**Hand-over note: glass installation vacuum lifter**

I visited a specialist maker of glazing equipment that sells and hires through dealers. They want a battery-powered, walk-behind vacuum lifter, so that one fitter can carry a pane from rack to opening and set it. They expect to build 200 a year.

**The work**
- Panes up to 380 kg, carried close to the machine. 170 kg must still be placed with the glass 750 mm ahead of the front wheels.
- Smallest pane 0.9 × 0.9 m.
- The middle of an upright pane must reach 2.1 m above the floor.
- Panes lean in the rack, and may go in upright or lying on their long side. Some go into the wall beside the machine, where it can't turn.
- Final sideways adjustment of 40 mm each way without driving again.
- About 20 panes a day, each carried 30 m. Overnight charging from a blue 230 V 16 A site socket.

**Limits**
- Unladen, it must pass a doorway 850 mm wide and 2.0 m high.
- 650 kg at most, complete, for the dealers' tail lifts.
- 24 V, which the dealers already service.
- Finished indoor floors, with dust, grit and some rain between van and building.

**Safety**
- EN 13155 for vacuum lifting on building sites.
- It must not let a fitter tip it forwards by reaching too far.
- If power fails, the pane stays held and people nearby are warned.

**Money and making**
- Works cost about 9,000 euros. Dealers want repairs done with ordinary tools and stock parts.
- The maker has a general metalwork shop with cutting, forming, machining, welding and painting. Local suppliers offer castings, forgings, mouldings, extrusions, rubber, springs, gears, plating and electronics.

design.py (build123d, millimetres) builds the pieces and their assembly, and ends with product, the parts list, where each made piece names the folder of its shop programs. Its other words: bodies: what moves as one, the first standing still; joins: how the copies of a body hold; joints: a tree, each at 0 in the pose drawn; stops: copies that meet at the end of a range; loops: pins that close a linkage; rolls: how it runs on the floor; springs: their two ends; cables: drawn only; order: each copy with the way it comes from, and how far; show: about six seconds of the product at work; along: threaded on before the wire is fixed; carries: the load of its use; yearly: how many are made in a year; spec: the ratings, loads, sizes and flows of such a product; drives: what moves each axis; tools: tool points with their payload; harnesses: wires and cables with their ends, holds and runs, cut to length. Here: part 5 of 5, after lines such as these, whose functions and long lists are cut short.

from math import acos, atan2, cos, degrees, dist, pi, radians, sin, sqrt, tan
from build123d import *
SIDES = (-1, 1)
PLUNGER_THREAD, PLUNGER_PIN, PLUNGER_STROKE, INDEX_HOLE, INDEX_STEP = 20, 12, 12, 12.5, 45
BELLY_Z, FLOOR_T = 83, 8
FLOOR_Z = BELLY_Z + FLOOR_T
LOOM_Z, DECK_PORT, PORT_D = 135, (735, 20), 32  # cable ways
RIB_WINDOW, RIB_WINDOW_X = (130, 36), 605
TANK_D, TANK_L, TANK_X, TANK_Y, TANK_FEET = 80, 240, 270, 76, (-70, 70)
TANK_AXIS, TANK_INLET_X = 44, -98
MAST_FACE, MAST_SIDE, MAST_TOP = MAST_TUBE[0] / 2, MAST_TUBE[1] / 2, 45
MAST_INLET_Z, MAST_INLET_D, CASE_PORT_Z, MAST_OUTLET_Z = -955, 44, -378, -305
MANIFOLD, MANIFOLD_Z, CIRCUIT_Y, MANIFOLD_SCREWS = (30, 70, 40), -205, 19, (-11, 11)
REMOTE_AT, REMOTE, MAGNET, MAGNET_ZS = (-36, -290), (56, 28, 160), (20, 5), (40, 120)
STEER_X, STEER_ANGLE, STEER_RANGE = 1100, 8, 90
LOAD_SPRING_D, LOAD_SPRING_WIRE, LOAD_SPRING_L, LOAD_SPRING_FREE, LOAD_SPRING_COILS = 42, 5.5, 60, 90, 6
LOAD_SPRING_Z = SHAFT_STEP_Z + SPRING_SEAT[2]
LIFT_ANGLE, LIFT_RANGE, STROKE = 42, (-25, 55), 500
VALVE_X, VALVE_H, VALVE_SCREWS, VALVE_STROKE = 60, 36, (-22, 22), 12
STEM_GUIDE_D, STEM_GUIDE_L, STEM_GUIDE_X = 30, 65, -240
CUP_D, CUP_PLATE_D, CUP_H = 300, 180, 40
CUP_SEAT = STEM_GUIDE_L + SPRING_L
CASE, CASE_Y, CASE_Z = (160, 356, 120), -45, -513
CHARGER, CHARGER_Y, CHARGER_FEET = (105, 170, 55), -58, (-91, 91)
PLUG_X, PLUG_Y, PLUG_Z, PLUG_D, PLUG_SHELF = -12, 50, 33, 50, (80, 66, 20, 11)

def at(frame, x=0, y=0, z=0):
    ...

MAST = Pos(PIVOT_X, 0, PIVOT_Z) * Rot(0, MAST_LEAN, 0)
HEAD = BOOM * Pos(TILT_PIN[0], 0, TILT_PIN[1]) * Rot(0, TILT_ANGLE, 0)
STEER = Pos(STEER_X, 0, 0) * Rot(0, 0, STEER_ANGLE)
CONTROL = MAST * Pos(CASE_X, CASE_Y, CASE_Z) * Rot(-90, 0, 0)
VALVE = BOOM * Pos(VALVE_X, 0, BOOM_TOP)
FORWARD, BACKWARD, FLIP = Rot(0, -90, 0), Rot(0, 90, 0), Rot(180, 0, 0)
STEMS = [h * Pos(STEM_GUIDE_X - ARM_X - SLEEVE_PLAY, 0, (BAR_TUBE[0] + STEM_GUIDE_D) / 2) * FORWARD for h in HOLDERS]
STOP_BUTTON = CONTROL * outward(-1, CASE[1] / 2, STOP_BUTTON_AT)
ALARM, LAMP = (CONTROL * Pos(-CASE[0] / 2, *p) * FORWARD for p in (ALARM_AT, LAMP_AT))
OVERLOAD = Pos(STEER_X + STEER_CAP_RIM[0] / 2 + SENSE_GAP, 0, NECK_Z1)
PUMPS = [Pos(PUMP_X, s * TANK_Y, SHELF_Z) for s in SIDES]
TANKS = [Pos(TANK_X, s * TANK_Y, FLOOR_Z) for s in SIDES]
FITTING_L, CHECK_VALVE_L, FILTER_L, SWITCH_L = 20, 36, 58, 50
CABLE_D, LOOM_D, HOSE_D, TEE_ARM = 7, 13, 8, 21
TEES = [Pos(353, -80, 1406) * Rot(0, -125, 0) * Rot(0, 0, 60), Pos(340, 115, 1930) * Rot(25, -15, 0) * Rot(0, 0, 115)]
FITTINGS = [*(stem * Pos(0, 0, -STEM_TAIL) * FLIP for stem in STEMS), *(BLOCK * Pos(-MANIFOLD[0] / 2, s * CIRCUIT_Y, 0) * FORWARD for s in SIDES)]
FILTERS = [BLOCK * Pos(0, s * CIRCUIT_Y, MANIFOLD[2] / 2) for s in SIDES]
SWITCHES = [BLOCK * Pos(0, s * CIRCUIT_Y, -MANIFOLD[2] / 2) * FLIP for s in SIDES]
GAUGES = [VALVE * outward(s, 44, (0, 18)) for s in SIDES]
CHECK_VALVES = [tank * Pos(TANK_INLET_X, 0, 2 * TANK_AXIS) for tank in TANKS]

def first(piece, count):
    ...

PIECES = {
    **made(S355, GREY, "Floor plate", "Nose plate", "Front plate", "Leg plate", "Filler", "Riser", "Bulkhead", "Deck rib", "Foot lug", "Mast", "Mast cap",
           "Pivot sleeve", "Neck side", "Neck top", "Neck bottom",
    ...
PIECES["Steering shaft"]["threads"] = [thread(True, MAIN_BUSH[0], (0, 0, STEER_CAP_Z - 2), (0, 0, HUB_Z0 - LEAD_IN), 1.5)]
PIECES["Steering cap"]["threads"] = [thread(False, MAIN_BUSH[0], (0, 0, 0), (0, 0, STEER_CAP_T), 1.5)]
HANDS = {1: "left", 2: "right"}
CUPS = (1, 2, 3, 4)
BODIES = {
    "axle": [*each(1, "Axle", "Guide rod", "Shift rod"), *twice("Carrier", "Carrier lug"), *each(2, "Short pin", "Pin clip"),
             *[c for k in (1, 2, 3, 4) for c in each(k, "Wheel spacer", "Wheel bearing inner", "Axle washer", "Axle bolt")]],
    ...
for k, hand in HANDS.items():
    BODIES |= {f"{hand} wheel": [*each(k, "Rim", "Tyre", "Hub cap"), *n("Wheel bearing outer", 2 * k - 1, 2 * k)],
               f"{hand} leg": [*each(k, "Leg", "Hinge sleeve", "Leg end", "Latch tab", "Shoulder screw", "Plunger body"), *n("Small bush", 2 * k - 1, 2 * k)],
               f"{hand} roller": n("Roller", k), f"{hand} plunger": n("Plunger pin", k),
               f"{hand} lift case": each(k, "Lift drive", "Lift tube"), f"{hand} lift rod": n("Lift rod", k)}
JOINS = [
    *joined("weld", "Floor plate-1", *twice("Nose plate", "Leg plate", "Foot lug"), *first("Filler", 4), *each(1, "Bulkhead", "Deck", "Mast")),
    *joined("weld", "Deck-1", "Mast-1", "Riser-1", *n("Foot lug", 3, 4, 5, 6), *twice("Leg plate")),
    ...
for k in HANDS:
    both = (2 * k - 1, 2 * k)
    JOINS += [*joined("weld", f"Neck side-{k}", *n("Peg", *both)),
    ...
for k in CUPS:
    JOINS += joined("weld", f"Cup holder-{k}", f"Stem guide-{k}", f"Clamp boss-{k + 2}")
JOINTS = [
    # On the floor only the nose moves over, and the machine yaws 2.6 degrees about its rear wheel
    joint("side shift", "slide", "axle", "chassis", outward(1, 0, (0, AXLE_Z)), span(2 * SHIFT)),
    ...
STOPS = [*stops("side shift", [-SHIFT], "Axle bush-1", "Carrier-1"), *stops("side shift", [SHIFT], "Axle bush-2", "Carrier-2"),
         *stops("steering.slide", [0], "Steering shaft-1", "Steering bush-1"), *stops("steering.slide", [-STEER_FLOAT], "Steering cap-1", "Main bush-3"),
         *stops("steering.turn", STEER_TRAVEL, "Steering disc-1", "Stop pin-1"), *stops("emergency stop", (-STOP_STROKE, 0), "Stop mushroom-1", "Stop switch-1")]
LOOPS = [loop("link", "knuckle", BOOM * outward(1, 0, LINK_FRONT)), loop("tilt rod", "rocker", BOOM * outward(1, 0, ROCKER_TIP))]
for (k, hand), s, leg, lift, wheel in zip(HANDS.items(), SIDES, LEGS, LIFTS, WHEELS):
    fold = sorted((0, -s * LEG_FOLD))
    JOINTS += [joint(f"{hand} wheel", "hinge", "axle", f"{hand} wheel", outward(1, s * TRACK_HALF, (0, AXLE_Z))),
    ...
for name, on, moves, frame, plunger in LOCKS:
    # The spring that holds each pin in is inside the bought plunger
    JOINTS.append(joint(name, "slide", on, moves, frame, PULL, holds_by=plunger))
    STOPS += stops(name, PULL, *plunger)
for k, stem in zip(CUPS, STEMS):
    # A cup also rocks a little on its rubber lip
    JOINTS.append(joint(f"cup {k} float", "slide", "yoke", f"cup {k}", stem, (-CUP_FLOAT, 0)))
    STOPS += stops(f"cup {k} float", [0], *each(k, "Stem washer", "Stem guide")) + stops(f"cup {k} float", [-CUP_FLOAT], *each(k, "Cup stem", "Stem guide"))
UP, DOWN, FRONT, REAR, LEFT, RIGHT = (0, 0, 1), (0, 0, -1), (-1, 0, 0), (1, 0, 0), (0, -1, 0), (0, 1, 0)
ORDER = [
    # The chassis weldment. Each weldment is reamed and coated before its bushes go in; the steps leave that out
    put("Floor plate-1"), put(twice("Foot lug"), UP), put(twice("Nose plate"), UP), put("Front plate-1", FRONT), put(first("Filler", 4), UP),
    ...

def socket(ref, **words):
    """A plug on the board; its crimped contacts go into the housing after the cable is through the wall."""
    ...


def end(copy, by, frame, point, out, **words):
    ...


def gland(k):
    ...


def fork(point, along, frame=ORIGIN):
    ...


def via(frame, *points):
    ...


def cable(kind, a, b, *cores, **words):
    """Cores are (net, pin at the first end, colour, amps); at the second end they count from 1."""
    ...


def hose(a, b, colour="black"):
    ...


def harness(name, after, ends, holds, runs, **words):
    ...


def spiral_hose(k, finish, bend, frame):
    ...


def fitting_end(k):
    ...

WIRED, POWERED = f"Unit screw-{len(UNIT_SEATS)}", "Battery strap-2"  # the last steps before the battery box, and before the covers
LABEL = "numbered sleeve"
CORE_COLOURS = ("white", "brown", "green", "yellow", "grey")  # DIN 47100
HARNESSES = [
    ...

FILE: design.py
    harness("Vacuum loom", WIRED,
            {"board": socket("J12"), "valve": end("Hand valve-1", "lead", VALVE, (35, 0, 8), REAR),
             **{f"tank{k}": end(f"Vacuum switch-{k}", "ferrule", SWITCHES[k - 1], (0, 0, SWITCH_L), UP, pitch=3) for k in HANDS},
             **{f"gauge{k}": end(f"Gauge-{k}", "lead", GAUGES[k - 1], (17, 0, 12), REAR) for k in HANDS}},
            {"fork": fork((20, 10, MAST_OUTLET_Z + 4), REAR, MAST), "filter": {"tie": "Filter-2", **fork((16, 0, 30), UP, FILTERS[1])},
             "elbow": {"tie": "Hand valve-1", **fork((70, 9, -18), UP, VALVE)}},
            [*[{"via": run, "cover": "sleeve"} for run in (
                ["board", 320, *via(CONTROL, (-35, -90, 60), (30, -125, 62), (80, CASE_Z - CASE_PORT_Z, 52)), at(MAST, -25, 12, -340), "fork"],
                *[["fork", 90, at(MAST, MAST_FACE, 6 * s, MAST_OUTLET_Z + 7), f"tank{k}"] for k, s in zip(HANDS, SIDES)],
                ["fork", 225, *via(MAST, (MAST_FACE, 0, MAST_OUTLET_Z + 10), (108, 0, -270), (112, 16, -210)), "filter",
                 425, *via(MAST, (112, 8, -30), (150, 4, 25)), "elbow"],
                ["elbow", 51, "valve"],
                *[["elbow", 105 - 10 * s, *via(VALVE, (56, 9 + 14 * s, -2), (48, 48 * s, 8)), f"gauge{k}"] for k, s in zip(HANDS, SIDES)])]],
            wires=[[net, a, b, f"0.25 mm2 {colour}", 0.05] for net, a, b, colour in (
                ("VAC_A", "board.1", "tank1.1", "white"), ("GND", "board.2", "tank1.2", "black"), ("VAC_B", "board.3", "tank2.1", "grey"),
                ("GND", "board.4", "tank2.2", "black"), ("GRIP_FEED", "board.5", "gauge1.1", "brown"), ("GRIP_A", "gauge1.2", "gauge2.1", "yellow"),
                ("GRIPPED", "board.6", "gauge2.2", "orange"), ("ARMED", "board.7", "valve.1", "violet"), ("GND", "board.8", "valve.2", "black"))]),
    harness("Overload cable", WIRED, {"board": socket("J13"), "switch": end("Overload switch-1", "lead", OVERLOAD, (18, 13, 16), RIGHT)},
            {"gland": gland(7)},
            [["board", 180, at(CONTROL, -10, -66, 88), "gland", 315, [1000, 62, 585], [1110, 72, 550], "switch"]],
            cables=[cable("3x0.25 cable", "board", "switch",
                          *[(net, pin, colour, 0.02) for pin, (net, colour) in enumerate(zip(("SENSOR_FEED", "GND", "OVERLOAD"), CORE_COLOURS), 1)], d=6.5)]),
    harness("Remote cable", WIRED, {"board": socket("J14"),
                                    "remote": end("Remote-1", "lead", MAST, (REMOTE_AT[0], MAST_SIDE + REMOTE[1] / 2, REMOTE_AT[1]), DOWN)},
            {"gland": gland(6)},
            [["board", 190, at(CONTROL, -12, -70, 100), "gland", 185, *via(MAST, (-15, 62, -402), (-14, 64, -360)), "remote"]],
            cables=[cable("4x0.25 spiral cable", "board", "remote",
                          *[(net, pin, colour, 0.05) for pin, (net, colour) in enumerate(zip(("REMOTE_FEED", "GND", "TX", "RX"), CORE_COLOURS), 1)], d=6.5)]),
    harness("Panel wires", WIRED, {"board": socket("J10", keyed=LABEL), "stop": end("Stop switch-1", "ferrule", STOP_BUTTON, (0, 0, -34), DOWN, pitch=8),
                                   "alarm": end("Alarm-1", "ferrule", ALARM, (0, 0, -24), DOWN, pitch=8),
                                   "lamp": end("Lamp-1", "ferrule", LAMP, (0, 0, -18), DOWN, pitch=8)},
            {}, [["board", 145, *via(CONTROL, (-45, -90, 75), (0, -110, 78)), "stop"],
                 ["board", 105, *via(CONTROL, (-48, -100, 55), (-32, -132, 60)), "alarm"], ["board", 70, at(CONTROL, -42, -62, 62), "lamp"]],
            wires=[["+24V_AUX", "board.1", "stop.1", "0.5 mm2 red", 1], ["RUN", "board.2", "stop.2", "0.5 mm2 orange", 1],
                   ["ALARM_FEED", "board.3", "alarm.1", "0.5 mm2 yellow", 0.05], ["ALARM", "board.4", "alarm.2", "0.5 mm2 violet", 0.05],
                   ["GRIPPED", "board.5", "lamp.1", "0.5 mm2 white", 0.02], ["GND", "board.6", "lamp.2", "0.5 mm2 black", 0.02]]),
    harness("Charger cable", WIRED, {"board": socket("J8"), "charger": end("Charger-1", "lead", CONTROL, (38, CHARGER_Y + CHARGER[1] / 2, -20), RIGHT)},
            {"gland": gland(4)},
            [["board", 190, at(CONTROL, -40, 65, 80), "gland", 420, *via(CONTROL, (-40, 250, 70), (20, 255, 5), (38, 180, -20)), "charger"]],
            cables=[cable("2x1 cable", "board", "charger", ("CHARGE", 1, "red", 8), ("GND", 2, "black", 8), d=CABLE_D)]),

    harness("Mains lead", WIRED, {"plug": end("Mains plug-1", "lead", CONTROL, (PLUG_X, PLUG_Y + 128, -PLUG_Z), RIGHT),
                                  "charger": end("Charger-1", "lead", CONTROL, (-CHARGER[0] / 2, 0, -PLUG_Z), FRONT)},
            {}, [["plug", 335, *via(CONTROL, (-50, 222, -PLUG_Z), (-90, 170, -PLUG_Z), (-90, 40, -PLUG_Z)), "charger"]],
            cables=[cable("2x1 H07RN-F mains cable", "plug", "charger", ("L", 1, "brown", 1.2), ("N", 2, "blue", 1.2), d=CABLE_D)]),
]
for (k, hand), s in zip(HANDS.items(), SIDES):
    HARNESSES += [
        harness(f"{hand.title()} pump hose", WIRED, {"a": end(f"Pump-{k}", "fitting", PUMPS[k - 1], (78, 0, 73), REAR),
                                                     "b": end(f"Check valve-{k}", "fitting", CHECK_VALVES[k - 1], (0, 0, CHECK_VALVE_L), UP)},
                {}, [["a", 115, "b"]], cables=[hose("a", "b")]),
        harness(f"{hand.title()} tank hose", "Check valve-2",
                {"a": end(f"Tank-{k}", "fitting", TANKS[k - 1], (TANK_L / 2 + 16, 0, TANK_AXIS), REAR), "b": fitting_end(4 + k)},
                {}, [["a", 1240, [500, s * TANK_Y, FLOOR_Z + TANK_AXIS], [RIB_WINDOW_X, s * (MAST_SIDE + FLOOR_T / 2), LOOM_Z], [690, s * 6, 142],
                      *via(MAST, (-MAST_FACE, s * 7, MAST_INLET_Z + 6), (-25, s * 16, -900), (-15, s * 26, -700), (-15, s * 26, -270)), "b"]],
                cables=[hose("a", "b")]),
        harness(f"{hand.title()} valve hose", WIRED, {"a": end(f"Filter-{k}", "fitting", FILTERS[k - 1], (0, 0, FILTER_L), UP),
                                                      "b": end("Hand valve-1", "fitting", VALVE, (70, s * CIRCUIT_Y, -28), DOWN)},
                {}, [["a", 375, *via(MAST, (92, s * 30, -20), (140, s * 45, 30)), "b"]], cables=[hose("a", "b")])]

# Each circuit serves two cups that lie across from each other. At 0.7 bar and a friction of 0.5, all four hold the upright rated pane 2.4 times over,
# and one circuit 1.2 times: enough to set it down at the alarm, and no more
for k, colour, circuit, port, length, points in (
        (1, "red", 2, UP, 1090, [[325, 20, 2030], [290, -120, 2004], [255, -190, 1905], [215, -220, 1774], [139, -215, 1642]]),
        (2, "blue", 1, UP, 1100, [[236, -20, 1340], [110, 200, 1340], [40, 380, 1450], [80, 290, 1570]]),
        (3, "blue", 1, REAR, 1220, [[380, 40, 1480], [370, 130, 1750], [207, 130, 2010], [147, 20, 2098], [104, -120, 2163]]),
        (4, "red", 2, REAR, 800, [[300, 230, 1900], [220, 330, 1930], [100, 330, 2060], [110, 240, 2160]])):
    HARNESSES.append(harness(f"Cup hose {k}", WIRED,
                             {"tee": end(f"Hose tee-{circuit}", "fitting", TEES[circuit - 1], [TEE_ARM * v for v in port], port), "cup": fitting_end(k)},
                             {}, [["tee", length, *points, "cup"]], cables=[hose("tee", "cup", colour)]))

# The spiral hoses are bought with their turns heat-set; each runs from its pipe on the boom to a tee that hangs on its end.
SPIRAL_HOSES = [spiral_hose(1, "#1c3f94 plastic", [590, -80, 1785], Pos(438, -112, 1745) * FLIP * Rot(0, 0, 90)),
                spiral_hose(2, "#b0203a plastic", [618, 66, 1750], Pos(590, 112, 1715) * FORWARD)]

PAYLOAD, VACUUM = 380, 0.7
# A pane is picked with its middle on the spindle, wherever the arms are set, so that it turns in balance
TOOL_POINT = at(HEAD, STEM_GUIDE_X - CUP_SEAT - CUP_H)

product = {
    "name": "Glazing robot: walk-behind vacuum lifter, 380 kg",
    "yearly": 200,
    "pieces": PIECES,
    "bodies": BODIES,
    "joins": JOINS,
    "joints": JOINTS,
    "stops": STOPS,
    "loops": LOOPS,
    "springs": [*[{"copy": f"Cup spring-{k}", "from": ["yoke", at(stem, z=STEM_GUIDE_L)], "to": [f"cup {k}", at(stem, z=CUP_SEAT)]}
                  for k, stem in zip(CUPS, STEMS)],
                {"copy": "Load spring-1", "from": ["steering", at(STEER, z=LOAD_SPRING_Z)], "to": ["chassis", at(STEER, z=LOAD_SPRING_Z + LOAD_SPRING_L)]}],
    "rolls": {"along": [-1, 0, 0], "wheels": [["left wheel", "Tyre-1"], ["right wheel", "Tyre-2"], ["travel", "Drive wheel-1"]]},
    "drives": [
        {"joint": "travel", "by": ["Drive unit-1", "Drive wheel-1"], "rated": 65, "peak": 160, "speed": 550, "brake": True},
        {"joint": "side shift", "by": ["Shift drive-1", "Shift rod-1"], "rated": 3000, "peak": 3500, "speed": 8, "brake": True},
        # Both lift actuators push, 2 x 12 kN. The rating is for the level boom, where the load peaks at 9.1 kN m;
        # fully raised they give 6.9 kN m against 5.5
        {"joint": "lift", "by": ["Lift drive-1", "Lift rod-1"], "rated": 11200, "peak": 13000, "speed": 1, "brake": True},
        {"joint": "telescope", "by": ["Telescope drive-1", "Telescope rod-1"], "rated": 7000, "peak": 8000, "speed": 12, "brake": True},
        # 20 kN on the linkage's least lever, 88 mm at the upper end of the range; in the middle it gives 2.7 kN m
        {"joint": "tilt", "by": ["Tilt drive-1", "Tilt rod-1"], "rated": 1760, "peak": 1980, "speed": 1.9, "brake": True},
    ],
    # The full load is for the boom run in. With the boom level, the overload switch trips at 470 kg run in and 205 kg run out
    "tools": [{"on": "Yoke bar-1", "at": TOOL_POINT, "payload_kg": PAYLOAD}],
    "order": ORDER,
    "harnesses": HARNESSES,
    "cables": SPIRAL_HOSES,
    "show": [
        {"move": {"steering.turn": -STEER_ANGLE, "lift": -42, "tilt": 39}, "seconds": 1.4},
        {"move": {"roll": 400, "telescope": 150}, "seconds": 0.9},
        {"move": {"lift": -12, "tilt": 9, "telescope": 0, "rotation lock": PLUNGER_STROKE, "slew lock": PLUNGER_STROKE}, "seconds": 1.1},
        {"move": {"rotation": 90, "slew": 45}, "seconds": 0.9},
        {"move": {"rotation": 0, "slew": 0, "side shift": 40}, "seconds": 0.9},
        {"move": {"rotation lock": 0, "slew lock": 0}, "seconds": 0.2},
        {"move": {"lift": 5, "telescope": STROKE, "tilt": 82, "side shift": 0}, "seconds": 1.8},
        {"move": {"vacuum valve": VALVE_STROKE, "steering.turn": 30}, "seconds": 0.6},
    ],
    "carries": [{"on": first("Stem guide", len(CUPS)), "newtons": round(PAYLOAD * 9.81)}],
    "spec": {"grams": 550000, "volts": 24, "flows": [
        *[{"of": "air", "bar": VACUUM, "in": at(stem, z=CUP_SEAT + 30), "out": at(fitting, z=FITTING_L - 2), "bore": 4}
          for stem, fitting in zip(STEMS, FITTINGS)],
        *[{"of": "air", "bar": VACUUM, "in": at(top, z=FILTER_L - 2), "out": at(fitting, z=FITTING_L - 2), "bore": 4}
          for top, fitting in zip(FILTERS, FITTINGS[len(CUPS):])]]},
}
